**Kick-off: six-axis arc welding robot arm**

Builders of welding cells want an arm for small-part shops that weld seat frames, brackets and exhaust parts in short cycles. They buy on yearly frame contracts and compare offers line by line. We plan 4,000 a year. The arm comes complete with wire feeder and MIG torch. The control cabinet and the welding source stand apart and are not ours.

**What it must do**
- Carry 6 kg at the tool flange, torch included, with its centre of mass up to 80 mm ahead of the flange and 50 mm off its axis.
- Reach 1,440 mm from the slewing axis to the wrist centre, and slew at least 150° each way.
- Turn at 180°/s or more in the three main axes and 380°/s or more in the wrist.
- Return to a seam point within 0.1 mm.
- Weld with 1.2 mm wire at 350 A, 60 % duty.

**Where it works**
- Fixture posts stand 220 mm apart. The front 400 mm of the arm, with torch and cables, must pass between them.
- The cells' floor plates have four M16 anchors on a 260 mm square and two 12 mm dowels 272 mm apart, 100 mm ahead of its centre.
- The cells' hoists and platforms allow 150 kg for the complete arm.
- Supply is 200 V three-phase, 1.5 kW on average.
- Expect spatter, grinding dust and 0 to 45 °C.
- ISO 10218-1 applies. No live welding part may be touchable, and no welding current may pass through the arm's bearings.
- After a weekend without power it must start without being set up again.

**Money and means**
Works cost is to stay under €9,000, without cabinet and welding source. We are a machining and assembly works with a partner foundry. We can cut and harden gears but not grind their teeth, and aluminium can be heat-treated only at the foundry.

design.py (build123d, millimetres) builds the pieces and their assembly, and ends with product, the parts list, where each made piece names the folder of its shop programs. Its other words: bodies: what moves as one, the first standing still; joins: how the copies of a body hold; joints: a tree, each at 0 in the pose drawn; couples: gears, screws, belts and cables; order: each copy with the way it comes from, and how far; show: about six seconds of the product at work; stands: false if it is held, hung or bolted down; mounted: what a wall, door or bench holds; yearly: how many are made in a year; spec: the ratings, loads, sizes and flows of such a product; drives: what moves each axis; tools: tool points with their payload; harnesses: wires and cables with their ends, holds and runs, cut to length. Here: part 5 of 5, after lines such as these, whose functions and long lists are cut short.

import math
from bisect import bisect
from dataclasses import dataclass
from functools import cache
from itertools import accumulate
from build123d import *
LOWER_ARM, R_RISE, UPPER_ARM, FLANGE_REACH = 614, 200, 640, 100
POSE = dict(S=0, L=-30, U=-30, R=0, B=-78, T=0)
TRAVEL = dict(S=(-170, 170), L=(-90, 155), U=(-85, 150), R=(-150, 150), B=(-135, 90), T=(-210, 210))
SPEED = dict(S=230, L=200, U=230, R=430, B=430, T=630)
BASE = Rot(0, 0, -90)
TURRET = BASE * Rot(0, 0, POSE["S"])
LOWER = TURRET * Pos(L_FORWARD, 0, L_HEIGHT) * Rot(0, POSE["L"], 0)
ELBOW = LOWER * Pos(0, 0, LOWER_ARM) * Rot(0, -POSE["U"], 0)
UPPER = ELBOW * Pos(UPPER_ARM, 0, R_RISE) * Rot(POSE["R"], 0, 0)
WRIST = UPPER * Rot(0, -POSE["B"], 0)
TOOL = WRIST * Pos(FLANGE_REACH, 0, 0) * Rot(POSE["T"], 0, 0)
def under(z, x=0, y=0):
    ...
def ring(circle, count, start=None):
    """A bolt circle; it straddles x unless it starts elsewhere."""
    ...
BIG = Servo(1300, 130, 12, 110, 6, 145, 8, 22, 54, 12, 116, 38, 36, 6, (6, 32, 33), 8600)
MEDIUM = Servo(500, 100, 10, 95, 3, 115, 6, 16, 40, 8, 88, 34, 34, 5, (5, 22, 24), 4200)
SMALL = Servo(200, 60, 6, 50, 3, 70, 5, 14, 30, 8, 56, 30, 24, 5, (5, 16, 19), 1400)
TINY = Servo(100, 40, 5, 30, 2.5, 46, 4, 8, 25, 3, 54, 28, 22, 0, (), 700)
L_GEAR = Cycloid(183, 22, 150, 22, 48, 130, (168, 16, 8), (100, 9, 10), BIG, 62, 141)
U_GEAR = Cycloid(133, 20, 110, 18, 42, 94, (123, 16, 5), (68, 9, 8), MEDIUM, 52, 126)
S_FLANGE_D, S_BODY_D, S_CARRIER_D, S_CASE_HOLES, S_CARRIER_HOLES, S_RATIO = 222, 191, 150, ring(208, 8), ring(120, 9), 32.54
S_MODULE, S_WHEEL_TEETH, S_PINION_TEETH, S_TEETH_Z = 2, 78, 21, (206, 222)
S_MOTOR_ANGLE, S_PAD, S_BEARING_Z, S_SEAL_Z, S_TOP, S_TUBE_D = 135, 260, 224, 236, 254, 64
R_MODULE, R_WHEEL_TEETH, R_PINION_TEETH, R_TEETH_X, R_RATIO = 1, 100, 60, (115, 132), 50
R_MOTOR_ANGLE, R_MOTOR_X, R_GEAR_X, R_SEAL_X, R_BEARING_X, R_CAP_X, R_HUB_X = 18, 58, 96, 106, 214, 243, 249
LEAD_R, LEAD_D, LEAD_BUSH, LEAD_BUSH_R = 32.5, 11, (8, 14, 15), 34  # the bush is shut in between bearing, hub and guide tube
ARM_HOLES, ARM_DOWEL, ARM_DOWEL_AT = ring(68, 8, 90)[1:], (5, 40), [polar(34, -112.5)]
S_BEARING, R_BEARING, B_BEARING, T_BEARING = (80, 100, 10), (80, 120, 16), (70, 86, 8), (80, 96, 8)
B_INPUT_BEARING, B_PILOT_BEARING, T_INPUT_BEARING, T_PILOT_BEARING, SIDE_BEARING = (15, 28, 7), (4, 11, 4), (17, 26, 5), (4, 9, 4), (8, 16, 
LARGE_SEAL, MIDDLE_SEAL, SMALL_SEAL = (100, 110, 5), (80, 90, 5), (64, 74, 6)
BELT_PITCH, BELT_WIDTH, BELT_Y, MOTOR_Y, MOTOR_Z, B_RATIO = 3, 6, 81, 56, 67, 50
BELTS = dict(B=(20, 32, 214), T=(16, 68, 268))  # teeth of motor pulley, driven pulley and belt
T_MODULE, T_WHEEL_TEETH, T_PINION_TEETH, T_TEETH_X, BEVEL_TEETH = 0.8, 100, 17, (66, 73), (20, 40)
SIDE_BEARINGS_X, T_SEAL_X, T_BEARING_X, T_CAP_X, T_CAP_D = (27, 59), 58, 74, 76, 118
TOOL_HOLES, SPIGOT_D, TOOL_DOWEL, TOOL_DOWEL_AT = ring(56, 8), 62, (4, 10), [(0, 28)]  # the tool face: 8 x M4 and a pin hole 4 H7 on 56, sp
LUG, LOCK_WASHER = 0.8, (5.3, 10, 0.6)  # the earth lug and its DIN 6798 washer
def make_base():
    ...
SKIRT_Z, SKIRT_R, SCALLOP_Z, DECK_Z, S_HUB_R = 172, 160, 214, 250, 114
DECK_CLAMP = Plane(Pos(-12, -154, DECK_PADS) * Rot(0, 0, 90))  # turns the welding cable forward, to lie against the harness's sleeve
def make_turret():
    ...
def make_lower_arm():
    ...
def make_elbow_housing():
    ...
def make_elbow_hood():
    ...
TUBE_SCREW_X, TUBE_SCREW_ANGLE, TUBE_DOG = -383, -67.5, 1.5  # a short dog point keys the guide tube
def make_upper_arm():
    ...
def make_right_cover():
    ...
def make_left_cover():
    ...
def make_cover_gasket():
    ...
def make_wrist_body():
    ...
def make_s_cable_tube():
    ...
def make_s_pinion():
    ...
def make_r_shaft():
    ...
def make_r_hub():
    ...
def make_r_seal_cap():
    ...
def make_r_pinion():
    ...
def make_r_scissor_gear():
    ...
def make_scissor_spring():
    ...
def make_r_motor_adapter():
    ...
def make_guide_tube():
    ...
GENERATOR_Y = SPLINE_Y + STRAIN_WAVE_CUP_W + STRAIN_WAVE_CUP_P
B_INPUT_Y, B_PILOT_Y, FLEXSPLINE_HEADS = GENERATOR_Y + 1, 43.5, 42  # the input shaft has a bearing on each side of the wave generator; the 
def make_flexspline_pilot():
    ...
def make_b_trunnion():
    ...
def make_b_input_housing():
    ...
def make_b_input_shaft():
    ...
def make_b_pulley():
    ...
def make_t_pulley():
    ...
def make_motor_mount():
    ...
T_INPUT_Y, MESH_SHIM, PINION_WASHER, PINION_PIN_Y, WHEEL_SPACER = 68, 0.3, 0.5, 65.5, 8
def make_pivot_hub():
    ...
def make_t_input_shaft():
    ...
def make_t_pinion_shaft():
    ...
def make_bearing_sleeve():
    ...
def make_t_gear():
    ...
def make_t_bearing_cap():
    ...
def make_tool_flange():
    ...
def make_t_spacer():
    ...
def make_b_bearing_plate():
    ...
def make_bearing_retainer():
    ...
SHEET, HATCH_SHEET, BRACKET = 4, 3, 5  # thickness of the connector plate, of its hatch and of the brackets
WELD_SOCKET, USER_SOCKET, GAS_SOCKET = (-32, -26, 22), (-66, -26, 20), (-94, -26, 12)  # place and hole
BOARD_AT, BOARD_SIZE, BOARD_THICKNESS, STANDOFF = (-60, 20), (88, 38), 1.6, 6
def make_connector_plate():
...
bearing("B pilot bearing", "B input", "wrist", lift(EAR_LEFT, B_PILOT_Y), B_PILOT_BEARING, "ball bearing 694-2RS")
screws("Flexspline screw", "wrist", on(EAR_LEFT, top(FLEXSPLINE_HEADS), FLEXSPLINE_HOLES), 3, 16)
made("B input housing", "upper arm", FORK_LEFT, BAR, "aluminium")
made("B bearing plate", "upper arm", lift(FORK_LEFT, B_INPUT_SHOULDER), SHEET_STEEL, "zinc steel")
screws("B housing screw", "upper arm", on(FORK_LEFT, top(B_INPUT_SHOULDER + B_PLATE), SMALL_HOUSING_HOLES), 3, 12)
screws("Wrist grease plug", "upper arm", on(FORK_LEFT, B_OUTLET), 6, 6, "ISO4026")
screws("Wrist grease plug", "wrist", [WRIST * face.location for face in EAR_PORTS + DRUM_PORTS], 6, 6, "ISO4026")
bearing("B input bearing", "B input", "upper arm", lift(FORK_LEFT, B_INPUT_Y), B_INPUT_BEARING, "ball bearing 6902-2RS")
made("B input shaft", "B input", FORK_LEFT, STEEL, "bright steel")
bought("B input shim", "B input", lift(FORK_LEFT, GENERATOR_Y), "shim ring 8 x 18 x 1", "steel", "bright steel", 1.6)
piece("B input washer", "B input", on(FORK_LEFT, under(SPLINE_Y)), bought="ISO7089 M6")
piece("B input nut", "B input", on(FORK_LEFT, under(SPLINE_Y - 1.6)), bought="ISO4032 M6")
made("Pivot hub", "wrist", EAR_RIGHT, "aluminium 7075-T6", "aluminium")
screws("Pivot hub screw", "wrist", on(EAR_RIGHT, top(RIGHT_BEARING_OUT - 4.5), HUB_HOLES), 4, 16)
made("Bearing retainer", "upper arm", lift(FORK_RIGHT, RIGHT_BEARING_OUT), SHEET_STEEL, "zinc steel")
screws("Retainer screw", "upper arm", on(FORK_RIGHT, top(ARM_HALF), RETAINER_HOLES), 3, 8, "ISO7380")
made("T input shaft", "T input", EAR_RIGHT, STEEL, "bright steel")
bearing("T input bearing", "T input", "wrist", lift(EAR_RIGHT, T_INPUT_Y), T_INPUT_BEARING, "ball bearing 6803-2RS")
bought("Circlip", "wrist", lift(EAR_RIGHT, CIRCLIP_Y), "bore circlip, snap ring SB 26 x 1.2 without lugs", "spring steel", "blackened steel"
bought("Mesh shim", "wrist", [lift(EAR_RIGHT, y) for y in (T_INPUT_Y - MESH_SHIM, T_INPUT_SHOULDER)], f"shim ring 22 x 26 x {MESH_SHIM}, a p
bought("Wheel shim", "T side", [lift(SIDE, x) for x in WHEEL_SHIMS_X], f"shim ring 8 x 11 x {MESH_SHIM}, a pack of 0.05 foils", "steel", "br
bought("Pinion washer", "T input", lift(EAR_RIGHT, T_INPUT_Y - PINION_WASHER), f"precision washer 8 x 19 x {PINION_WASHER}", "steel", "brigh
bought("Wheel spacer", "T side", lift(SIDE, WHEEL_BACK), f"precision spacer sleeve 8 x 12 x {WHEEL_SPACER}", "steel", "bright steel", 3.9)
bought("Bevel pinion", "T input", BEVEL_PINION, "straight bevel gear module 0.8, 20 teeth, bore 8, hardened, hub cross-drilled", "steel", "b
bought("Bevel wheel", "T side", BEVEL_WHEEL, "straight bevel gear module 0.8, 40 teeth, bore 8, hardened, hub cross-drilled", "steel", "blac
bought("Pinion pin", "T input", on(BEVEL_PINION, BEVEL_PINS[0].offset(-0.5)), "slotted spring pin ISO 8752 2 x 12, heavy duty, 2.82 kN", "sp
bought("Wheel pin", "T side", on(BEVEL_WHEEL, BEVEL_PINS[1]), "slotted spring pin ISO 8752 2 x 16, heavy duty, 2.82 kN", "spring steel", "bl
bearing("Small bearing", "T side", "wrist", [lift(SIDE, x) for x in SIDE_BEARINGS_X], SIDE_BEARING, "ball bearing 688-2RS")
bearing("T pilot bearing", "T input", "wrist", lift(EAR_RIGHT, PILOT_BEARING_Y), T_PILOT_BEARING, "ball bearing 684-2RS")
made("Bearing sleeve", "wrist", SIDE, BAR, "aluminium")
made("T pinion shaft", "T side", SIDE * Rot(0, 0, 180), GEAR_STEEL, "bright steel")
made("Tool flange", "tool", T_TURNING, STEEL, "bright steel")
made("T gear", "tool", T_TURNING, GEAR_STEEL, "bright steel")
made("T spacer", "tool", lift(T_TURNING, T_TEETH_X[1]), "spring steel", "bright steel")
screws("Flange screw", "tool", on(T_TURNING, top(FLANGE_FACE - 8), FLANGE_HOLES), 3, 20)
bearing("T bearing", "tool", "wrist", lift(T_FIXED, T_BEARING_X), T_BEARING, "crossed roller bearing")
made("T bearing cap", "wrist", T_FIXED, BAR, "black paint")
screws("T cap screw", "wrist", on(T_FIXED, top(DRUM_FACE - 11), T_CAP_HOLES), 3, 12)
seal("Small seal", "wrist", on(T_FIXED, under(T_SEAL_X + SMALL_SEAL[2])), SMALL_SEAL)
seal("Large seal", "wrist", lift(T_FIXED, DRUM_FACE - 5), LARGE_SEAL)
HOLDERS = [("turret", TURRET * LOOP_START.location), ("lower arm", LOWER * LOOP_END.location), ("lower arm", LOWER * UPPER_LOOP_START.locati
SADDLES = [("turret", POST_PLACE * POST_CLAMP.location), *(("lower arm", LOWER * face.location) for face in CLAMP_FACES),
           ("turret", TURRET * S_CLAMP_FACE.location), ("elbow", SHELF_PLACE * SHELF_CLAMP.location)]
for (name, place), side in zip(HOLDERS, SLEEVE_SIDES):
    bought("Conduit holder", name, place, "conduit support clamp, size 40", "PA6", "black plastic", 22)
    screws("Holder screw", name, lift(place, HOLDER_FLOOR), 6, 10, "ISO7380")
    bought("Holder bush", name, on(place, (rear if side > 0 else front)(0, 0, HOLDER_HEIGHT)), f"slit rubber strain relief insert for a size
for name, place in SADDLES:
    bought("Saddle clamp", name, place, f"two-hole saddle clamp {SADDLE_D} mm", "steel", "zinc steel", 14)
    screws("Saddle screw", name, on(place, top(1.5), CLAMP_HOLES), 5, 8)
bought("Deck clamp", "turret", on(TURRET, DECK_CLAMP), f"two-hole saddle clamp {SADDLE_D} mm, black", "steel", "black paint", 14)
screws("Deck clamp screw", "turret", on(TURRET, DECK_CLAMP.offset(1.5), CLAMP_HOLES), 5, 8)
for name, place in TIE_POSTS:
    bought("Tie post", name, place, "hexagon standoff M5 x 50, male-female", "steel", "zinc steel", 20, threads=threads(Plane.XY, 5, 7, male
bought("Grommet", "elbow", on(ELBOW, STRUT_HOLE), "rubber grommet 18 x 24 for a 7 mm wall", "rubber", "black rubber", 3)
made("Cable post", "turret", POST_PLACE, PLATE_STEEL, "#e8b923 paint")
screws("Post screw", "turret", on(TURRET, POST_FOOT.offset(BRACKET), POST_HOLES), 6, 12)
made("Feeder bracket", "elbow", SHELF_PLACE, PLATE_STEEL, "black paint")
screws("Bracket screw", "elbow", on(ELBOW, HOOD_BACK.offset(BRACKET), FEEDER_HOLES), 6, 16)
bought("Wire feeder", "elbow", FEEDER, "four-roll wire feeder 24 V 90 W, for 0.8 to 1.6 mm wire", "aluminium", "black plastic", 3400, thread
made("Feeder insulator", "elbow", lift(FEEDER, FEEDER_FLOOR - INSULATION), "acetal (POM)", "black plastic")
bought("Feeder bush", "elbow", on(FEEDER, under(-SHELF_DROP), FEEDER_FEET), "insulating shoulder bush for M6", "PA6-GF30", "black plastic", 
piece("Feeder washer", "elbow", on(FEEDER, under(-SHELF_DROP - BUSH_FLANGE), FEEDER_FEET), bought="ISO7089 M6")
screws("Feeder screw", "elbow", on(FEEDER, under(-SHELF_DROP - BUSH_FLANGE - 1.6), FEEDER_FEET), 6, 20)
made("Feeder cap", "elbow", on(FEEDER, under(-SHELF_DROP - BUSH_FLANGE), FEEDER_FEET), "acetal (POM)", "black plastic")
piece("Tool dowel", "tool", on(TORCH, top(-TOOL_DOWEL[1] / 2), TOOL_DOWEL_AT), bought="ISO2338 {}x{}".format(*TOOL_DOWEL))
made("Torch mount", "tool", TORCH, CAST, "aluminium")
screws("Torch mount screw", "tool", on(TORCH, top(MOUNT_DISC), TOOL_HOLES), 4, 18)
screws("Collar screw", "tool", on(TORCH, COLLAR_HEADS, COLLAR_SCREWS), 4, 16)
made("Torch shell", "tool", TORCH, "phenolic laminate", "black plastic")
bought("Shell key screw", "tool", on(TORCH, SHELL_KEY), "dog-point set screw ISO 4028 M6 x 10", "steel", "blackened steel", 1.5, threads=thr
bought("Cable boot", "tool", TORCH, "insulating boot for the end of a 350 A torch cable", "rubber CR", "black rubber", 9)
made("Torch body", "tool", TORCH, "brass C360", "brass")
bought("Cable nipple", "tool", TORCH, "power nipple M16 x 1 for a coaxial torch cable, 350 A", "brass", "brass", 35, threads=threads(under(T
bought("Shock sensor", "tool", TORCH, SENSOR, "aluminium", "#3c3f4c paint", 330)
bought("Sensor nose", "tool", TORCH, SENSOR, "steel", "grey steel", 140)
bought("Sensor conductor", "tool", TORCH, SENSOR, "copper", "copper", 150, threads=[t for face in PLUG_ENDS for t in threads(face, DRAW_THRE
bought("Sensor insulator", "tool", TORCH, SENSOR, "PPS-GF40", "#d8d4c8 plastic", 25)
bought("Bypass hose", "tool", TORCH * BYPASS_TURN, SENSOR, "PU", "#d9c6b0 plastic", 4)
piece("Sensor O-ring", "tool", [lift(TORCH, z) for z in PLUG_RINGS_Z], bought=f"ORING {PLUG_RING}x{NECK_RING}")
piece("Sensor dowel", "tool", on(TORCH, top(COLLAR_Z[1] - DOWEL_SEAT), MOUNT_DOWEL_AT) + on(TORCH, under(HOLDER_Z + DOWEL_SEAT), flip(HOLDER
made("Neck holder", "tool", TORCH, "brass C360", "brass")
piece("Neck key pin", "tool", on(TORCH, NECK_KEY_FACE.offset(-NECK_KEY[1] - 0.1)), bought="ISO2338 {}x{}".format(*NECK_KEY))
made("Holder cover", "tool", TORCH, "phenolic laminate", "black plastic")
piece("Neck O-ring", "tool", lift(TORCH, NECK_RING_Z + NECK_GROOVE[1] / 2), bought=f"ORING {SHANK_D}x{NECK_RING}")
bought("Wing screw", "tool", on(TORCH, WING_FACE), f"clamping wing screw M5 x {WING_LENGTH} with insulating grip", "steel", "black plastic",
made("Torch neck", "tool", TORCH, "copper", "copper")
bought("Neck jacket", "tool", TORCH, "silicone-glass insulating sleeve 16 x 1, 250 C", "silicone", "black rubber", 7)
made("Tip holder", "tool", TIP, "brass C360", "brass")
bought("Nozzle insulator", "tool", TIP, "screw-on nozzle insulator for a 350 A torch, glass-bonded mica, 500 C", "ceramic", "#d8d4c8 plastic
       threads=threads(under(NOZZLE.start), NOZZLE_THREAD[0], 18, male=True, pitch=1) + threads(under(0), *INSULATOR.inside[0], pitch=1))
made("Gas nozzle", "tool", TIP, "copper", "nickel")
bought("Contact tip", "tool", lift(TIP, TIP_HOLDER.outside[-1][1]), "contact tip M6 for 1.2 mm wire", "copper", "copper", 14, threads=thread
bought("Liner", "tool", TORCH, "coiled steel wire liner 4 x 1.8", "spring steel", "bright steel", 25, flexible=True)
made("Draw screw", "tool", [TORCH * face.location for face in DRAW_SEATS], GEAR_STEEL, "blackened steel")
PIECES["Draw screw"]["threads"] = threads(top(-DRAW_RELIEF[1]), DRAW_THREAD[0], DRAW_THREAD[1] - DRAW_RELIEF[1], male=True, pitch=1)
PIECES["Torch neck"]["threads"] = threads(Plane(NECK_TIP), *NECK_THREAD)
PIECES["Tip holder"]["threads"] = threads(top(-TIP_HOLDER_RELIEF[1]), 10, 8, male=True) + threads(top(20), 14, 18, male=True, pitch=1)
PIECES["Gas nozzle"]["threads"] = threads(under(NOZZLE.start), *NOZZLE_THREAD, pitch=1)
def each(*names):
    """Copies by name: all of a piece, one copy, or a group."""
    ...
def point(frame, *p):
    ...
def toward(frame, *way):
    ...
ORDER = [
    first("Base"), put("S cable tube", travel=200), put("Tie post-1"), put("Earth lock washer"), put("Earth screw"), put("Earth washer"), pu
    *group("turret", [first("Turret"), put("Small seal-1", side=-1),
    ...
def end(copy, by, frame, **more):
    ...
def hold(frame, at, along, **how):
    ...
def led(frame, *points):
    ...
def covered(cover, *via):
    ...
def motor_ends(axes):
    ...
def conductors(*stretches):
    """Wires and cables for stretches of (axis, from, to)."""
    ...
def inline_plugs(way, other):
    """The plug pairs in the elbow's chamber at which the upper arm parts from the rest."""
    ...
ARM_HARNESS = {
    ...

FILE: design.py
    "runs": [covered("braid", "signal", 175, "base"), covered("braid", "power", 145, "base"), covered("sleeve", "battery", 200, *led(BASE, (-224, -58, 38), (-190, -62, 42), (-176, -18, 44)), "base"),
             ["base", 118, *led(BASE, (-85, 27, 78)), "earth"],
             covered("braid", "base", 478, *led(BASE, (-75, 15, 62), (-28, 14, 84), (-6, 13, 135)), *led(TURRET, (-3, 13, 240)), "shoulder"),
             covered("braid", "shoulder", 280, *led(TURRET, (2, 30, 482), (20, 58, 482), (34, 74, 440), (35, 74, 350), (30, 84, 305)), "deck"),
             covered("sleeve", "deck", 190, *led(TURRET, (10, 175, 305), (-25, 205, 345)), "S motor"),
             covered("sleeve", "deck", 235, *led(TURRET, (15, 165, 315), (-30, 185, 400)), "S encoder"),
             covered("sleeve", "deck", 120, *led(TURRET, (45, 150, 305)), "L motor"),
             covered("sleeve", "deck", 185, *led(TURRET, (48, 170, 312), (80, 210, 355)), "L encoder"),
             covered("braid", "shoulder", 310, *led(TURRET, (-12, 0, 482), (-26, -32, 470), (-32, -58, 400), (-36, -80, 320), (-22, -95, 284)), "bush 1"),
             *(covered("braid", f"bush {k}", HOLDER_WIDTH / 2, f"holder {k}") for k in range(1, len(HOLDERS) + 1)),
             covered("grey sleeve 45", "holder 1", 435, *led(TURRET, (100, -128, 300), (170, -150, 392), (154, -156, 485)), "holder 2"),
             covered("braid", "bush 2", 306, *led(LOWER, (0, -164, 230), (0, -170, 320), (0, -173, 410)), "bush 3"),
             covered("grey sleeve 45", "holder 3", 286, *led(ELBOW, (52, -196, -36), (46, -182, 45)), "holder 4"),
             covered("sleeve", "bush 4", 132, *led(ELBOW, (47, -120, 166), (58, -96, 180), (76, -87, 162)), "U way"),
             covered("grey sleeve 17", "U way", 80, *led(ELBOW, (82, -85, 103), (89, -68, 87)), "strut"),
             covered("sleeve", "strut", 140, *led(ELBOW, (92, -5, 87), (90, 35, 93), (80, 58, 96)), "U motor"),
             covered("sleeve", "strut", 215, *led(ELBOW, (100, 30, 86), (90, 90, 92), (62, 120, 82)), "U encoder"),
             ["bush 4", 90, *led(ELBOW, (50, -116, 166)), "chamber"], ["bush 4", 105, "wrist power"], ["bush 4", 110, "wrist signal"],
             covered("sleeve", "chamber", 136, *led(ELBOW, (40, -38, 164), (4, 0, 158)), "R fork"), ["R fork", 56, "R motor"], ["R fork", 59, "R encoder"]],
    **conductors(*((axis, "base", "inline" if axis in BELTS else "motor") for axis in SERVOS))}
ARM_HARNESS["wires"].append(["PE", f"power.{6 * len(SERVOS) + 1}", "earth.1", "2.5 mm2 600 V green-yellow", 0])

WRIST_HARNESS = {
    "name": "Wrist", "after": "Plate screw-1",
    "ends": {**motor_ends(BELTS), **inline_plugs(1, "Arm")},
    "holds": {"chamber": hold(ELBOW, (54, -42, 272), (0, 1, 0), tie="Tie post-4"), "hub": hold(R_TURNING, (0, LEAD_BUSH_R, R_HUB_X - 9), (0, 0, 1), by="Lead bush-1"),
              "T fork": hold(UPPER, (-369, 0, 52), (0.6, 0, 1)), "B fork": hold(UPPER, (-312, 0, 91), (1, 0, 0))},
    "runs": [["wrist power", 66, "chamber"], ["wrist signal", 76, "chamber"],
             covered("braid", "chamber", 265, *led(ELBOW, (54, -8, 266), (66, 2, 240), (108, 0, 232), (200, 0, 232)), "hub"),
             ["hub", 41, *led(UPPER, (-386, 0, 36)), "T fork"], ["T fork", 45, *led(UPPER, (-366, 16, 70)), "T motor"], ["T fork", 100, *led(UPPER, (-371, 30, 58), (-363, 53, 58)), "T encoder"],
             ["T fork", 85, *led(UPPER, (-364, 0, 78), (-350, 0, 91)), "B fork"],
             ["B fork", 55, *led(UPPER, (-301, -8, 80), (-300, -17, 68)), "B motor"], ["B fork", 125, *led(UPPER, (-301, -26, 90), (-298, -52, 84)), "B encoder"]],
    **conductors(*((axis, "inline", "motor") for axis in BELTS))}

FEEDER_WIRES = [("FEED+", "AWG18 PTFE red", 4), ("FEED-", "AWG18 PTFE black", 4), ("TACHO", "AWG26 PTFE blue", 0.02), ("VALVE", "AWG26 PTFE yellow", 0.3),
                ("COMMON", "AWG26 PTFE grey", 0.3), ("SHOCK1", "AWG26 PTFE white", 0.02), ("SHOCK2", "AWG26 PTFE brown", 0.02)]
WELDING_LEAD, WELDING_PINS = ("16 mm2 silicone flex black", 54), ring(13, 5)


def welding_end(copy, frame, *others):
    """A clamp with a way for each of the five welding leads; others are the places of further pins."""
    return end(copy, "screw", frame, pins={str(pin): point(frame, u, v, 0) for pin, (u, v) in enumerate([*WELDING_PINS, *others], 1)})


def welding_leads(source, target):
    return [["WELD", f"{source}.{pin}", f"{target}.{pin}", *WELDING_LEAD] for pin in range(1, len(WELDING_PINS) + 1)]


SOCKET_BACKS = {name: PLATE * under(SHEET - 18, u, v).location for name, ((u, v, _), _) in ROUND_SOCKETS.items()}
SUPPLY_HARNESS = {
    "name": "Welding supply", "after": "Feeder screw-1",
    "ends": {"welding": welding_end("Welding socket", SOCKET_BACKS["Welding"]), "feeder": end("Feeder socket", "solder", SOCKET_BACKS["Feeder"], pitch=2),
             "gas": end("Gas socket", "fitting", SOCKET_BACKS["Gas"]),
             "current": welding_end("Wire feeder", FEEDER * FEEDER_POWER.location), "valve": end("Wire feeder", "fitting", FEEDER * FEEDER_GAS.location),
             "control": end("Wire feeder", "M17 7", FEEDER * FEEDER_SOCKET.location, fitted_in_place=True)},
    "holds": {"base": hold(BASE, (-124, -15, 60), (1, 0, 0), tie="Tie post-1"),
              "deck": hold(TURRET * DECK_CLAMP.location, (0, 0, SADDLE_D / 2), (0, 1, 0), by="Deck clamp-1", after="Deck clamp-1"),
              **{f"saddle {k}": hold(place, (0, 0, SADDLE_D / 2), (0, 1, 0), by=f"Saddle clamp-{k}", after=f"Saddle clamp-{k}") for k, (_, place) in enumerate(SADDLES, 1)}},
    "runs": [["welding", 141, "base"], ["feeder", 157, "base"], ["gas", 174, "base"],
             covered("sleeve", "base", 530, *led(BASE, (-72, -15, 62), (-22, -14, 84), (2, -13, 135)), *led(TURRET, (7, -12, 240), (9, -12, 400)), "saddle 4"),
             covered("sleeve", "saddle 4", 360, *led(TURRET, (2, -12, 530), (-34, -15, 540), (-78, -18, 495), (-80, -22, 400), (-70, -38, 330)), "saddle 1"),
             covered("sleeve", "saddle 1", 150, *led(TURRET, (-60, -120, 310), (-62, -150, 288), (-44, -156, 267)), "deck"),
             covered("sleeve", "deck", 515, *led(TURRET, (60, -158, 268), (140, -176, 305), (180, -193, 385), (160, -197, 462), (115, -199, 540)), "saddle 2"),
             covered("sleeve", "saddle 2", 218, *led(LOWER, (0, -222, 310)), "saddle 3"),
             covered("sleeve", "saddle 3", 770, *led(ELBOW, (35, -226, -105), (-70, -246, -40), (-180, -266, 30), (-255, -248, 105), (-300, -190, 170), (-308, -110, 210)), "saddle 5"),
             ["saddle 5", 115, "current"], covered("sleeve", "saddle 5", 105, "valve"), covered("sleeve", "saddle 5", 65, "control")],
    "wires": [*welding_leads("welding", "current"), *([net, f"feeder.{pin}", f"control.{pin}", size, amps] for pin, (net, size, amps) in enumerate(FEEDER_WIRES, 1))],
    "cables": [{"kind": "PTFE hose 6x4", "d": 6, "from": "gas", "to": "valve"}]}

TORCH_HARNESS = {
    "name": "Torch",
    "ends": {"outlet": welding_end("Wire feeder", FEEDER * FEEDER_OUTLET.location, (10, -2), (10, 2)), "torch": welding_end("Cable nipple", TORCH * under(NIPPLE_Z).location),
             "switch": end("Shock sensor", "lead", TORCH * under(SENSOR_Z + 8, 0, 31).location, pitch=1.2)},
    "holds": {"fork": hold(TORCH, (0, 0, -6), (0, 0, 1)), "shell": hold(TORCH, (0, 22.5, 48), (0, 0, 1), tie="Torch shell-1")},
    "runs": [covered("sleeve", "outlet", 835, *led(ELBOW, (0, 0, R_RISE), (250, 0, R_RISE)), *led(UPPER, (-240, 0, 4), (-120, 0, 22), (-20, 0, 6)), *led(WRIST, (55, 0, 4)), "fork"),
             covered("sleeve", "fork", 28, "torch"), covered("sleeve", "fork", 66, *led(TORCH, (0, 19, 14)), "shell"), covered("sleeve", "shell", 91, *led(TORCH, (0, 28, 100)), "switch")],
    "wires": [*welding_leads("outlet", "torch"), *([net, f"outlet.{pin + len(WELDING_PINS)}", f"switch.{pin}", size, amps] for pin, (net, size, amps) in enumerate(FEEDER_WIRES[-2:], 1))],
    "cables": [{"kind": "PTFE hose 6x4", "d": 6, "from": "outlet", "to": "torch"}, {"kind": "PTFE liner hose 4x2", "d": 4, "from": "outlet", "to": "torch"}]}
HARNESSES = [ARM_HARNESS, WRIST_HARNESS, SUPPLY_HARNESS, TORCH_HARNESS]

if __name__ == "__main__":
    assembly = Compound(children=[
        PLACES["Base"][0] * make_base(),  # Base-1
        PLACES["S cable tube"][0] * make_s_cable_tube(),  # S cable tube-1
        *[place * make_port_plug() for place in PLACES["Port plug"]],  # Port plug
        PLACES["Connector plate"][0] * make_connector_plate(),  # Connector plate-1
        PLACES["Earth lock washer"][0] * make_washer(*LOCK_WASHER),  # Earth lock washer-1
        PLACES["Earth screw"][0] * make_screw("Earth screw"),  # Earth screw-1
        PLACES["Earth washer"][0] * make_washer(8.4, 16, 1.6),  # Earth washer-1
        PLACES["Earth bolt"][0] * make_screw("Earth bolt"),  # Earth bolt-1
        *[place * make_screw("Plate screw") for place in PLACES["Plate screw"]],  # Plate screw
        *[place * make_main_socket() for place in PLACES["Main socket"]],  # Main socket
        *[place * make_screw("Socket screw") for place in PLACES["Socket screw"]],  # Socket screw
        PLACES["Welding socket"][0] * make_round_socket(WELD_SOCKET[2], 20, 18),  # Welding socket-1
        PLACES["Welding socket nut"][0] * make_panel_nut(WELD_SOCKET[2]),  # Welding socket nut-1
        PLACES["Feeder socket"][0] * make_round_socket(USER_SOCKET[2], 20, 18),  # Feeder socket-1
        PLACES["Feeder socket nut"][0] * make_panel_nut(USER_SOCKET[2]),  # Feeder socket nut-1
        PLACES["Gas socket"][0] * make_round_socket(GAS_SOCKET[2], 20, 18),  # Gas socket-1
        PLACES["Gas socket nut"][0] * make_panel_nut(GAS_SOCKET[2]),  # Gas socket nut-1
        PLACES["Battery hatch"][0] * make_battery_hatch(),  # Battery hatch-1
        *[place * make_screw("Hatch screw") for place in PLACES["Hatch screw"]],  # Hatch screw
        *[place * make_spacer(3, STANDOFF, 3) for place in PLACES["Board spacer"]],  # Board spacer
        PLACES["Battery board"][0] * make_battery_board(),  # Battery board-1
        *[place * make_screw("Board screw") for place in PLACES["Board screw"]],  # Board screw
        PLACES["Turret"][0] * make_turret(),  # Turret-1
        PLACES["S reducer carrier"][0] * make_s_reducer_carrier(),  # S reducer carrier-1
        PLACES["S reducer case"][0] * make_s_reducer_case(),  # S reducer case-1
        PLACES["S reducer centre gear"][0] * make_s_centre_gear(),  # S reducer centre gear-1
        *[place * make_screw("S carrier screw") for place in PLACES["S carrier screw"]],  # S carrier screw
        *[place * make_screw("S case screw") for place in PLACES["S case screw"]],  # S case screw
        PLACES["S gear bearing inner ring"][0] * make_bearing_ring(S_BEARING, True),  # S gear bearing inner ring-1
        PLACES["S gear bearing outer ring"][0] * make_bearing_ring(S_BEARING, False),  # S gear bearing outer ring-1
        *[place * make_lip_seal(SMALL_SEAL) for place in PLACES["Small seal"]],  # Small seal
        PLACES["S motor stator"][0] * make_servo_stator(BIG),  # S motor stator-1
        PLACES["S motor brake"][0] * make_servo_brake(BIG),  # S motor brake-1
        PLACES["S motor encoder"][0] * make_servo_encoder(BIG),  # S motor encoder-1
        PLACES["S motor rotor"][0] * make_servo_rotor(BIG),  # S motor rotor-1
        *[place * make_screw("S motor screw") for place in PLACES["S motor screw"]],  # S motor screw
        PLACES["S motor key"][0] * make_key(BIG),  # S motor key-1
        PLACES["S pinion"][0] * make_s_pinion(),  # S pinion-1
        PLACES["S pinion washer"][0] * make_washer(6.6, 30, 3),  # S pinion washer-1
        PLACES["S pinion screw"][0] * make_screw("S pinion screw"),  # S pinion screw-1
        *[place * make_stop_buffer() for place in PLACES["Stop buffer"]],  # Stop buffer
        PLACES["Lower arm"][0] * make_lower_arm(),  # Lower arm-1
        PLACES["L reducer case"][0] * make_cycloid_case(L_GEAR),  # L reducer case-1
        PLACES["L reducer carrier"][0] * make_cycloid_carrier(L_GEAR),  # L reducer carrier-1
        PLACES["L reducer input gear"][0] * make_cycloid_input(L_GEAR),  # L reducer input gear-1
        *[place * make_screw("L case screw") for place in PLACES["L case screw"]],  # L case screw
        *[place * make_washer(*CARRIER_WASHER[L_GEAR]) for place in PLACES["L carrier washer"]],  # L carrier washer
        *[place * make_screw("L carrier screw") for place in PLACES["L carrier screw"]],  # L carrier screw
        PLACES["L input screw"][0] * make_screw("L input screw"),  # L input screw-1
        PLACES["L motor stator"][0] * make_servo_stator(BIG),  # L motor stator-1
        PLACES["L motor brake"][0] * make_servo_brake(BIG),  # L motor brake-1
        PLACES["L motor encoder"][0] * make_servo_encoder(BIG),  # L motor encoder-1
        PLACES["L motor rotor"][0] * make_servo_rotor(BIG),  # L motor rotor-1
        *[place * make_screw("L motor screw") for place in PLACES["L motor screw"]],  # L motor screw
        PLACES["L motor key"][0] * make_key(BIG),  # L motor key-1
        *[place * make_stop_pad() for place in PLACES["Stop pad"]],  # Stop pad
        *[place * make_screw("Pad screw") for place in PLACES["Pad screw"]],  # Pad screw
        PLACES["Elbow housing"][0] * make_elbow_housing(),  # Elbow housing-1
        PLACES["U reducer case"][0] * make_cycloid_case(U_GEAR),  # U reducer case-1
        PLACES["U reducer carrier"][0] * make_cycloid_carrier(U_GEAR),  # U reducer carrier-1
        PLACES["U reducer input gear"][0] * make_cycloid_input(U_GEAR),  # U reducer input gear-1
        *[place * make_screw("U case screw") for place in PLACES["U case screw"]],  # U case screw
        *[place * make_washer(*CARRIER_WASHER[U_GEAR]) for place in PLACES["U carrier washer"]],  # U carrier washer
        *[place * make_screw("U carrier screw") for place in PLACES["U carrier screw"]],  # U carrier screw
        PLACES["U input screw"][0] * make_screw("U input screw"),  # U input screw-1
        PLACES["U motor stator"][0] * make_servo_stator(MEDIUM),  # U motor stator-1
        PLACES["U motor brake"][0] * make_servo_brake(MEDIUM),  # U motor brake-1
        PLACES["U motor encoder"][0] * make_servo_encoder(MEDIUM),  # U motor encoder-1
        PLACES["U motor rotor"][0] * make_servo_rotor(MEDIUM),  # U motor rotor-1
        *[place * make_screw("U motor screw") for place in PLACES["U motor screw"]],  # U motor screw
        PLACES["U motor key"][0] * make_key(MEDIUM),  # U motor key-1
        *[place * make_grease_plug() for place in PLACES["Grease plug"]],  # Grease plug
        PLACES["Upper arm"][0] * make_upper_arm(),  # Upper arm-1
        PLACES["R shaft"][0] * make_r_shaft(),  # R shaft-1
        PLACES["R hub"][0] * make_r_hub(),  # R hub-1
        PLACES["Lead bush"][0] * make_washer(*LEAD_BUSH),  # Lead bush-1
        PLACES["Arm dowel"][0] * make_dowel(*ARM_DOWEL),  # Arm dowel-1
        PLACES["Guide tube"][0] * make_guide_tube(),  # Guide tube-1
        PLACES["Tube screw"][0] * make_key_screw(8, TUBE_DOG),  # Tube screw-1
        PLACES["Hood seal"][0] * make_v_ring(),  # Hood seal-1
        PLACES["R seal cap"][0] * make_r_seal_cap(),  # R seal cap-1
        PLACES["R bearing inner ring"][0] * make_bearing_ring(R_BEARING, True),  # R bearing inner ring-1
        PLACES["R bearing outer ring"][0] * make_bearing_ring(R_BEARING, False),  # R bearing outer ring-1
        *[place * make_lip_seal(LARGE_SEAL) for place in PLACES["Large seal"]],  # Large seal
        PLACES["Middle seal"][0] * make_lip_seal(MIDDLE_SEAL),  # Middle seal-1
        *[place * make_screw("R cap screw") for place in PLACES["R cap screw"]],  # R cap screw
        *[place * make_screw("Upper arm screw") for place in PLACES["Upper arm screw"]],  # Upper arm screw
        PLACES["R reducer case"][0] * make_r_reducer_case(),  # R reducer case-1
        PLACES["R reducer output"][0] * make_r_reducer_output(),  # R reducer output-1
        PLACES["R wave generator"][0] * make_r_wave_generator(),  # R wave generator-1
        PLACES["R input screw"][0] * make_screw("R input screw"),  # R input screw-1
        PLACES["R pinion"][0] * make_r_pinion(),  # R pinion-1
        PLACES["R scissor gear"][0] * make_r_scissor_gear(),  # R scissor gear-1
        *[place * make_scissor_spring() for place in PLACES["Scissor spring"]],  # Scissor spring
        *[place * make_screw("R pinion screw") for place in PLACES["R pinion screw"]],  # R pinion screw
        PLACES["R motor adapter"][0] * make_r_motor_adapter(),  # R motor adapter-1
        *[place * make_screw("R reducer screw") for place in PLACES["R reducer screw"]],  # R reducer screw
        PLACES["R motor stator"][0] * make_servo_stator(SMALL),  # R motor stator-1
        PLACES["R motor brake"][0] * make_servo_brake(SMALL),  # R motor brake-1
        PLACES["R motor encoder"][0] * make_servo_encoder(SMALL),  # R motor encoder-1
        PLACES["R motor rotor"][0] * make_servo_rotor(SMALL),  # R motor rotor-1
        *[place * make_screw("R motor screw") for place in PLACES["R motor screw"]],  # R motor screw
        PLACES["R motor key"][0] * make_key(SMALL),  # R motor key-1
        PLACES["Elbow hood"][0] * make_elbow_hood(),  # Elbow hood-1
        *[place * make_screw("Hood screw") for place in PLACES["Hood screw"]],  # Hood screw
        PLACES["B motor stator"][0] * make_servo_stator(TINY),  # B motor stator-1
        PLACES["B motor brake"][0] * make_servo_brake(TINY),  # B motor brake-1
        PLACES["B motor encoder"][0] * make_servo_encoder(TINY),  # B motor encoder-1
        PLACES["B motor rotor"][0] * make_servo_rotor(TINY),  # B motor rotor-1
        *[place * make_screw("B motor screw") for place in PLACES["B motor screw"]],  # B motor screw
        *[place * make_motor_mount() for place in PLACES["Motor mount"]],  # Motor mount
        *[place * make_screw("B mount screw") for place in PLACES["B mount screw"]],  # B mount screw
        PLACES["B motor pulley"][0] * make_motor_pulley("B"),  # B motor pulley-1
        *[place * make_screw("Set screw") for place in PLACES["Set screw"]],  # Set screw
        PLACES["B belt"][0] * make_belt("B"),  # B belt-1
        PLACES["B pulley"][0] * make_b_pulley(),  # B pulley-1
        PLACES["T motor stator"][0] * make_servo_stator(TINY),  # T motor stator-1
        PLACES["T motor brake"][0] * make_servo_brake(TINY),  # T motor brake-1
        PLACES["T motor encoder"][0] * make_servo_encoder(TINY),  # T motor encoder-1
        PLACES["T motor rotor"][0] * make_servo_rotor(TINY),  # T motor rotor-1
        *[place * make_screw("T motor screw") for place in PLACES["T motor screw"]],  # T motor screw
        *[place * make_screw("T mount screw") for place in PLACES["T mount screw"]],  # T mount screw
        PLACES["T motor pulley"][0] * make_motor_pulley("T"),  # T motor pulley-1
        PLACES["T belt"][0] * make_belt("T"),  # T belt-1
        PLACES["T pulley"][0] * make_t_pulley(),  # T pulley-1
        *[place * make_cover_gasket() for place in PLACES["Cover gasket"]],  # Cover gasket
        PLACES["Right cover"][0] * make_right_cover(),  # Right cover-1

        PLACES["Left cover"][0] * make_left_cover(),  # Left cover-1
        *[place * make_screw("Right cover screw") for place in PLACES["Right cover screw"]],  # Right cover screw
        *[place * make_screw("Left cover screw") for place in PLACES["Left cover screw"]],  # Left cover screw
        PLACES["Wrist body"][0] * make_wrist_body(),  # Wrist body-1
        PLACES["B trunnion"][0] * make_b_trunnion(),  # B trunnion-1
        *[place * make_screw("Trunnion screw") for place in PLACES["Trunnion screw"]],  # Trunnion screw
        *[place * make_bearing_ring(B_BEARING, True) for place in PLACES["B bearing inner ring"]],  # B bearing inner ring
        *[place * make_bearing_ring(B_BEARING, False) for place in PLACES["B bearing outer ring"]],  # B bearing outer ring
        PLACES["B circular spline"][0] * make_strain_wave_cup_circular_spline(),  # B circular spline-1
        PLACES["Flexspline pilot"][0] * make_flexspline_pilot(),  # Flexspline pilot-1
        PLACES["Grip shim"][0] * make_grip_shim(),  # Grip shim-1
        PLACES["B flexspline"][0] * make_strain_wave_cup_flexspline(),  # B flexspline-1
        PLACES["B wave generator"][0] * make_strain_wave_cup_wave_generator(),  # B wave generator-1
        *[place * make_screw("Spline screw") for place in PLACES["Spline screw"]],  # Spline screw
        PLACES["B pilot bearing inner ring"][0] * make_bearing_ring(B_PILOT_BEARING, True),  # B pilot bearing inner ring-1
        PLACES["B pilot bearing outer ring"][0] * make_bearing_ring(B_PILOT_BEARING, False),  # B pilot bearing outer ring-1
        *[place * make_screw("Flexspline screw") for place in PLACES["Flexspline screw"]],  # Flexspline screw
        PLACES["B input housing"][0] * make_b_input_housing(),  # B input housing-1
        PLACES["B bearing plate"][0] * make_b_bearing_plate(),  # B bearing plate-1
        *[place * make_screw("Wrist grease plug") for place in PLACES["Wrist grease plug"]],  # Wrist grease plug
        *[place * make_screw("B housing screw") for place in PLACES["B housing screw"]],  # B housing screw
        PLACES["B input bearing inner ring"][0] * make_bearing_ring(B_INPUT_BEARING, True),  # B input bearing inner ring-1
        PLACES["B input bearing outer ring"][0] * make_bearing_ring(B_INPUT_BEARING, False),  # B input bearing outer ring-1
        PLACES["B input shaft"][0] * make_b_input_shaft(),  # B input shaft-1
        PLACES["B input shim"][0] * make_washer(8.1, 18, B_INPUT_Y - GENERATOR_Y),  # B input shim-1
        PLACES["B input washer"][0] * make_washer(6.4, 12, 1.6),  # B input washer-1
        PLACES["B input nut"][0] * make_generator_nut(),  # B input nut-1
        PLACES["Pivot hub"][0] * make_pivot_hub(),  # Pivot hub-1
        *[place * make_screw("Pivot hub screw") for place in PLACES["Pivot hub screw"]],  # Pivot hub screw
        PLACES["Bearing retainer"][0] * make_bearing_retainer(),  # Bearing retainer-1
        *[place * make_screw("Retainer screw") for place in PLACES["Retainer screw"]],  # Retainer screw
        PLACES["T input shaft"][0] * make_t_input_shaft(),  # T input shaft-1
        PLACES["T input bearing inner ring"][0] * make_bearing_ring(T_INPUT_BEARING, True),  # T input bearing inner ring-1
        PLACES["T input bearing outer ring"][0] * make_bearing_ring(T_INPUT_BEARING, False),  # T input bearing outer ring-1
        PLACES["Circlip"][0] * make_circlip(),  # Circlip-1
        *[place * make_washer(22, 25.9, MESH_SHIM) for place in PLACES["Mesh shim"]],  # Mesh shim
        *[place * make_washer(8.1, 11, MESH_SHIM) for place in PLACES["Wheel shim"]],  # Wheel shim
        PLACES["Pinion washer"][0] * make_washer(8.1, 19, PINION_WASHER),  # Pinion washer-1
        PLACES["Wheel spacer"][0] * make_washer(8.1, 12, WHEEL_SPACER),  # Wheel spacer-1
        PLACES["Bevel pinion"][0] * make_bevel_pinion(),  # Bevel pinion-1
        PLACES["Bevel wheel"][0] * make_bevel_wheel(),  # Bevel wheel-1
        PLACES["Pinion pin"][0] * make_spring_pin(12),  # Pinion pin-1
        PLACES["Wheel pin"][0] * make_spring_pin(16),  # Wheel pin-1
        *[place * make_bearing_ring(SIDE_BEARING, True) for place in PLACES["Small bearing inner ring"]],  # Small bearing inner ring
        *[place * make_bearing_ring(SIDE_BEARING, False) for place in PLACES["Small bearing outer ring"]],  # Small bearing outer ring
        PLACES["T pilot bearing inner ring"][0] * make_bearing_ring(T_PILOT_BEARING, True),  # T pilot bearing inner ring-1
        PLACES["T pilot bearing outer ring"][0] * make_bearing_ring(T_PILOT_BEARING, False),  # T pilot bearing outer ring-1
        PLACES["Bearing sleeve"][0] * make_bearing_sleeve(),  # Bearing sleeve-1
        PLACES["T pinion shaft"][0] * make_t_pinion_shaft(),  # T pinion shaft-1
        PLACES["Tool flange"][0] * make_tool_flange(),  # Tool flange-1
        PLACES["T gear"][0] * make_t_gear(),  # T gear-1
        PLACES["T spacer"][0] * make_t_spacer(),  # T spacer-1
        *[place * make_screw("Flange screw") for place in PLACES["Flange screw"]],  # Flange screw
        PLACES["T bearing inner ring"][0] * make_bearing_ring(T_BEARING, True),  # T bearing inner ring-1
        PLACES["T bearing outer ring"][0] * make_bearing_ring(T_BEARING, False),  # T bearing outer ring-1
        PLACES["T bearing cap"][0] * make_t_bearing_cap(),  # T bearing cap-1
        *[place * make_screw("T cap screw") for place in PLACES["T cap screw"]],  # T cap screw
        *[place * make_conduit_holder() for place in PLACES["Conduit holder"]],  # Conduit holder
        *[place * make_screw("Holder screw") for place in PLACES["Holder screw"]],  # Holder screw
        *[place * make_washer(*HOLDER_BUSH) for place in PLACES["Holder bush"]],  # Holder bush
        *[place * make_saddle_clamp() for place in PLACES["Saddle clamp"]],  # Saddle clamp
        *[place * make_screw("Saddle screw") for place in PLACES["Saddle screw"]],  # Saddle screw
        PLACES["Deck clamp"][0] * make_saddle_clamp(),  # Deck clamp-1
        *[place * make_screw("Deck clamp screw") for place in PLACES["Deck clamp screw"]],  # Deck clamp screw
        *[place * make_spacer(5, 50, 7) for place in PLACES["Tie post"]],  # Tie post
        PLACES["Grommet"][0] * make_grommet(),  # Grommet-1
        PLACES["Cable post"][0] * make_cable_post(),  # Cable post-1
        *[place * make_screw("Post screw") for place in PLACES["Post screw"]],  # Post screw
        PLACES["Feeder bracket"][0] * make_feeder_bracket(),  # Feeder bracket-1
        *[place * make_screw("Bracket screw") for place in PLACES["Bracket screw"]],  # Bracket screw
        PLACES["Wire feeder"][0] * make_wire_feeder(),  # Wire feeder-1
        PLACES["Feeder insulator"][0] * make_feeder_insulator(),  # Feeder insulator-1
        *[place * make_insulating_bush() for place in PLACES["Feeder bush"]],  # Feeder bush
        *[place * make_washer(6.4, 12, 1.6) for place in PLACES["Feeder washer"]],  # Feeder washer
        *[place * make_screw("Feeder screw") for place in PLACES["Feeder screw"]],  # Feeder screw
        *[place * make_feeder_cap() for place in PLACES["Feeder cap"]],  # Feeder cap
        PLACES["Torch mount"][0] * make_torch_mount(),  # Torch mount-1
        PLACES["Tool dowel"][0] * make_dowel(*TOOL_DOWEL),  # Tool dowel-1
        *[place * make_screw("Torch mount screw") for place in PLACES["Torch mount screw"]],  # Torch mount screw
        *[place * make_screw("Collar screw") for place in PLACES["Collar screw"]],  # Collar screw
        PLACES["Torch shell"][0] * make_torch_shell(),  # Torch shell-1
        PLACES["Shell key screw"][0] * make_key_screw(10, KEY_DOG[1]),  # Shell key screw-1
        PLACES["Cable boot"][0] * make_cable_boot(),  # Cable boot-1
        PLACES["Torch body"][0] * make_torch_body(),  # Torch body-1
        PLACES["Cable nipple"][0] * make_cable_nipple(),  # Cable nipple-1
        PLACES["Shock sensor"][0] * make_shock_sensor(),  # Shock sensor-1
        PLACES["Sensor nose"][0] * make_sensor_nose(),  # Sensor nose-1
        PLACES["Sensor conductor"][0] * make_sensor_conductor(),  # Sensor conductor-1
        PLACES["Sensor insulator"][0] * make_sensor_insulator(),  # Sensor insulator-1
        PLACES["Bypass hose"][0] * make_bypass_hose(),  # Bypass hose-1
        *[place * make_o_ring(PLUG_RING) for place in PLACES["Sensor O-ring"]],  # Sensor O-ring
        *[place * make_dowel(*SENSOR_DOWEL) for place in PLACES["Sensor dowel"]],  # Sensor dowel
        *[place * make_draw_screw() for place in PLACES["Draw screw"]],  # Draw screw
        PLACES["Neck holder"][0] * make_neck_holder(),  # Neck holder-1
        PLACES["Neck key pin"][0] * make_dowel(*NECK_KEY),  # Neck key pin-1
        PLACES["Holder cover"][0] * make_holder_cover(),  # Holder cover-1
        PLACES["Neck O-ring"][0] * make_o_ring(SHANK_D),  # Neck O-ring-1
        PLACES["Wing screw"][0] * make_wing_screw(),  # Wing screw-1
        PLACES["Torch neck"][0] * make_torch_neck(),  # Torch neck-1
        PLACES["Neck jacket"][0] * make_neck_jacket(),  # Neck jacket-1
        PLACES["Tip holder"][0] * make_tip_holder(),  # Tip holder-1
        PLACES["Nozzle insulator"][0] * make_nozzle_insulator(),  # Nozzle insulator-1
        PLACES["Gas nozzle"][0] * make_gas_nozzle(),  # Gas nozzle-1
        PLACES["Contact tip"][0] * make_contact_tip(),  # Contact tip-1
        PLACES["Liner"][0] * make_liner(),  # Liner-1
    ])


# ---------------------------------------------------------------- product
def hinge(name, carrier, moves, frame, axis=(0, 0, 1)):
    travel = {"range": [end - POSE[name] for end in TRAVEL[name]]} if name in TRAVEL else {}
    return {"name": name, "type": "hinge", "on": carrier, "moves": moves, "at": point(frame, 0, 0, 0), "axis": toward(frame, *axis), **travel}


def couple(follows, drive, ratio, *between, **more):
    return {"follows": follows, "drive": drive, "ratio": ratio, "between": each(*between), **more}


# rated and peak torque at each joint: the lower of what motor and gearing give, N m; the tooth flanks limit T
TORQUE = dict(S=(490, 1225), L=(600, 1500), U=(245, 612), R=(26, 56), B=(16, 34), T=(6, 15))

product = {
    "name": "Six-axis hollow-wrist arc welding robot",
    "yearly": 4000,
    "pieces": PIECES,
    "bodies": BODIES,
    # Lip seals, sold a few tenths over their seats, and m6 dowels are drawn at their nominal size
    # So that no force goes through balls, the turret is warmed to 80 C to take the S gear bearing, and the B trunnion is chilled in dry ice to slide into its bearing
    # Drive screws are class 12.9; the locking compound on all threads and the liquid gasket on the flanges of greased rooms are not drawn
    "joins": [[*each(a, b), how] for a, b, how in (
        ("S cable tube", "Base", "press"), ("Bearing sleeve", "Wrist body", "press"),
        ("B pulley", "B input shaft", "press"), ("T pulley", "T input shaft", "press"),
        ("Small seal-1", "Turret", "press"), ("Small seal-2", "Wrist body", "press"), ("Middle seal", "Elbow housing", "press"),
        ("Large seal-1", "R seal cap", "press"), ("Large seal-2", "T bearing cap", "press"),
        ("S gear bearing outer ring", "Turret", "press"), ("S gear bearing inner ring", "S reducer centre gear", "press"),
        ("B input bearing outer ring", "B input housing", "press"), ("B bearing outer ring-1", "Wrist body", "press"),
        ("B bearing inner ring-1", "B trunnion", "press"), ("B bearing inner ring-2", "Pivot hub", "press"),
        ("Small bearing outer ring-2", "Wrist body", "press"), ("T pilot bearing inner ring", "T input shaft", "press"),
        ("Small bearing inner ring-1", "T pinion shaft", "press"), ("Small bearing inner ring-2", "T pinion shaft", "press"),
        ("Torch shell", "Torch mount", "clamp"), ("Torch neck", "Neck holder", "clamp"), ("Cable boot", "Torch shell", "press"), ("Hood seal", "Guide tube", "press"),
        ("B pilot bearing inner ring", "B input shaft", "press"),
        ("Arm dowel", "R shaft", "press"), ("Tool dowel", "Tool flange", "press"), ("Neck key pin", "Neck holder", "press"),
        ("Sensor dowel-1", "Torch mount", "press"), ("Sensor dowel-2", "Neck holder", "press"),
        *((bush, holder, "clamp") for bush, holder in zip(each("Holder bush"), each("Conduit holder"))),
        *((cap, screw, "press") for cap, screw in zip(each("Feeder cap"), each("Feeder screw"))),
        ("Pinion pin", "Bevel pinion", "press"), ("Pinion pin", "T input shaft", "press"), ("Wheel pin", "Bevel wheel", "press"), ("Wheel pin", "T pinion shaft", "press"),
        ("Torch body", "Torch shell", "press"))],  # the last on a knurl
    "joints": [
        hinge("S", "base", "turret", lift(TURRET, SKIRT_Z)), hinge("L", "turret", "lower arm", LOWER, (0, 1, 0)), hinge("U", "lower arm", "elbow", ELBOW, (0, -1, 0)),
        hinge("R", "elbow", "upper arm", lift(R_FIXED, R_BEARING_X)), hinge("B", "upper arm", "wrist", WRIST, (0, -1, 0)), hinge("T", "wrist", "tool", TORCH),
        hinge("S gear", "turret", "S gear", lift(TURRET, S_BEARING_Z)), hinge("S rotor", "turret", "S rotor", lift(S_SPIN, S_PAD)),
        hinge("L rotor", "turret", "L rotor", MOTORS["L"]), hinge("U rotor", "elbow", "U rotor", MOTORS["U"]),
        hinge("R gear", "elbow", "R gear", lift(R_DRIVE, R_GEAR_X)), hinge("R rotor", "elbow", "R rotor", MOTORS["R"]),
        hinge("B input", "upper arm", "B input", lift(FORK_LEFT, B_INPUT_Y)), hinge("B rotor", "upper arm", "B rotor", MOTORS["B"]),
        hinge("T side", "wrist", "T side", lift(SIDE, SIDE_BEARINGS_X[1])), hinge("T input", "wrist", "T input", lift(EAR_RIGHT, T_INPUT_Y)),
        hinge("T rotor", "upper arm", "T rotor", MOTORS["T"])],
    "couples": [
        couple("S gear", "S", -S_RATIO, "S reducer centre gear", "S reducer carrier", unit=True),
        couple("S rotor", "S gear", -S_WHEEL_TEETH / S_PINION_TEETH, "S pinion", "S reducer centre gear"),
        couple("L rotor", "L", -L_GEAR.ratio, "L reducer input gear", "L reducer carrier", unit=True),
        couple("U rotor", "U", -U_GEAR.ratio, "U reducer input gear", "U reducer carrier", unit=True),
        couple("R gear", "R", -R_WHEEL_TEETH / R_PINION_TEETH, "R pinion", "R shaft"),
        couple("R rotor", "R gear", -R_RATIO, "R wave generator", "R reducer output", unit=True),
        couple("B input", "B", B_RATIO, "B wave generator", "B flexspline", unit=True),
        couple("T side", "T", -T_WHEEL_TEETH / T_PINION_TEETH, "T pinion shaft", "T gear"),
        couple("T input", "T side", -BEVEL_TEETH[1] / BEVEL_TEETH[0], "Bevel pinion", "Bevel wheel"),
        # the T pulley also swings with B, which the controller makes up for; its couple leaves that share out
        *({"follows": f"{axis} rotor", "drive": f"{axis} input", "between": each(f"{axis} motor pulley", f"{axis} pulley"), "belt": f"{axis} belt-1"} for axis in BELTS)],
    "drives": [{"joint": axis, "by": each(f"{axis} motor stator", f"{axis} motor rotor"), "rated": TORQUE[axis][0], "peak": TORQUE[axis][1], "speed": SPEED[axis], "brake": True,
                **({"with": "B"} if axis == "T" else {})} for axis in TRAVEL],
    "tools": [{"on": "Tool flange-1", "at": point(TOOL, 0, 0, 0), "payload_kg": 6}],
    "harnesses": HARNESSES,
    "order": ORDER,
    "show": [{"move": {"S": -28, "L": 52, "U": 22, "R": 35, "B": 18, "T": -110}, "seconds": 1.5},
             {"move": {"S": 0, "L": 44, "U": 10, "R": 0, "B": 24, "T": 0}, "seconds": 1.5, "steady": True},
             {"move": {"S": 28, "L": 52, "U": 22, "R": -35, "B": 18, "T": 110}, "seconds": 1.5, "steady": True},
             {"move": {"S": 55, "L": 25, "U": 35, "R": -70, "B": 45, "T": 60}, "seconds": 1},
             {"move": {axis: 0 for axis in TRAVEL}, "seconds": 1.5}],
    "stands": False,
    "mounted": ["Base-1"],
    "spec": {"grams": 136000, "volts": 200, "watts": 1500},  # the arm's 130 kg, and an estimate of 6 kg for feeder and torch
}
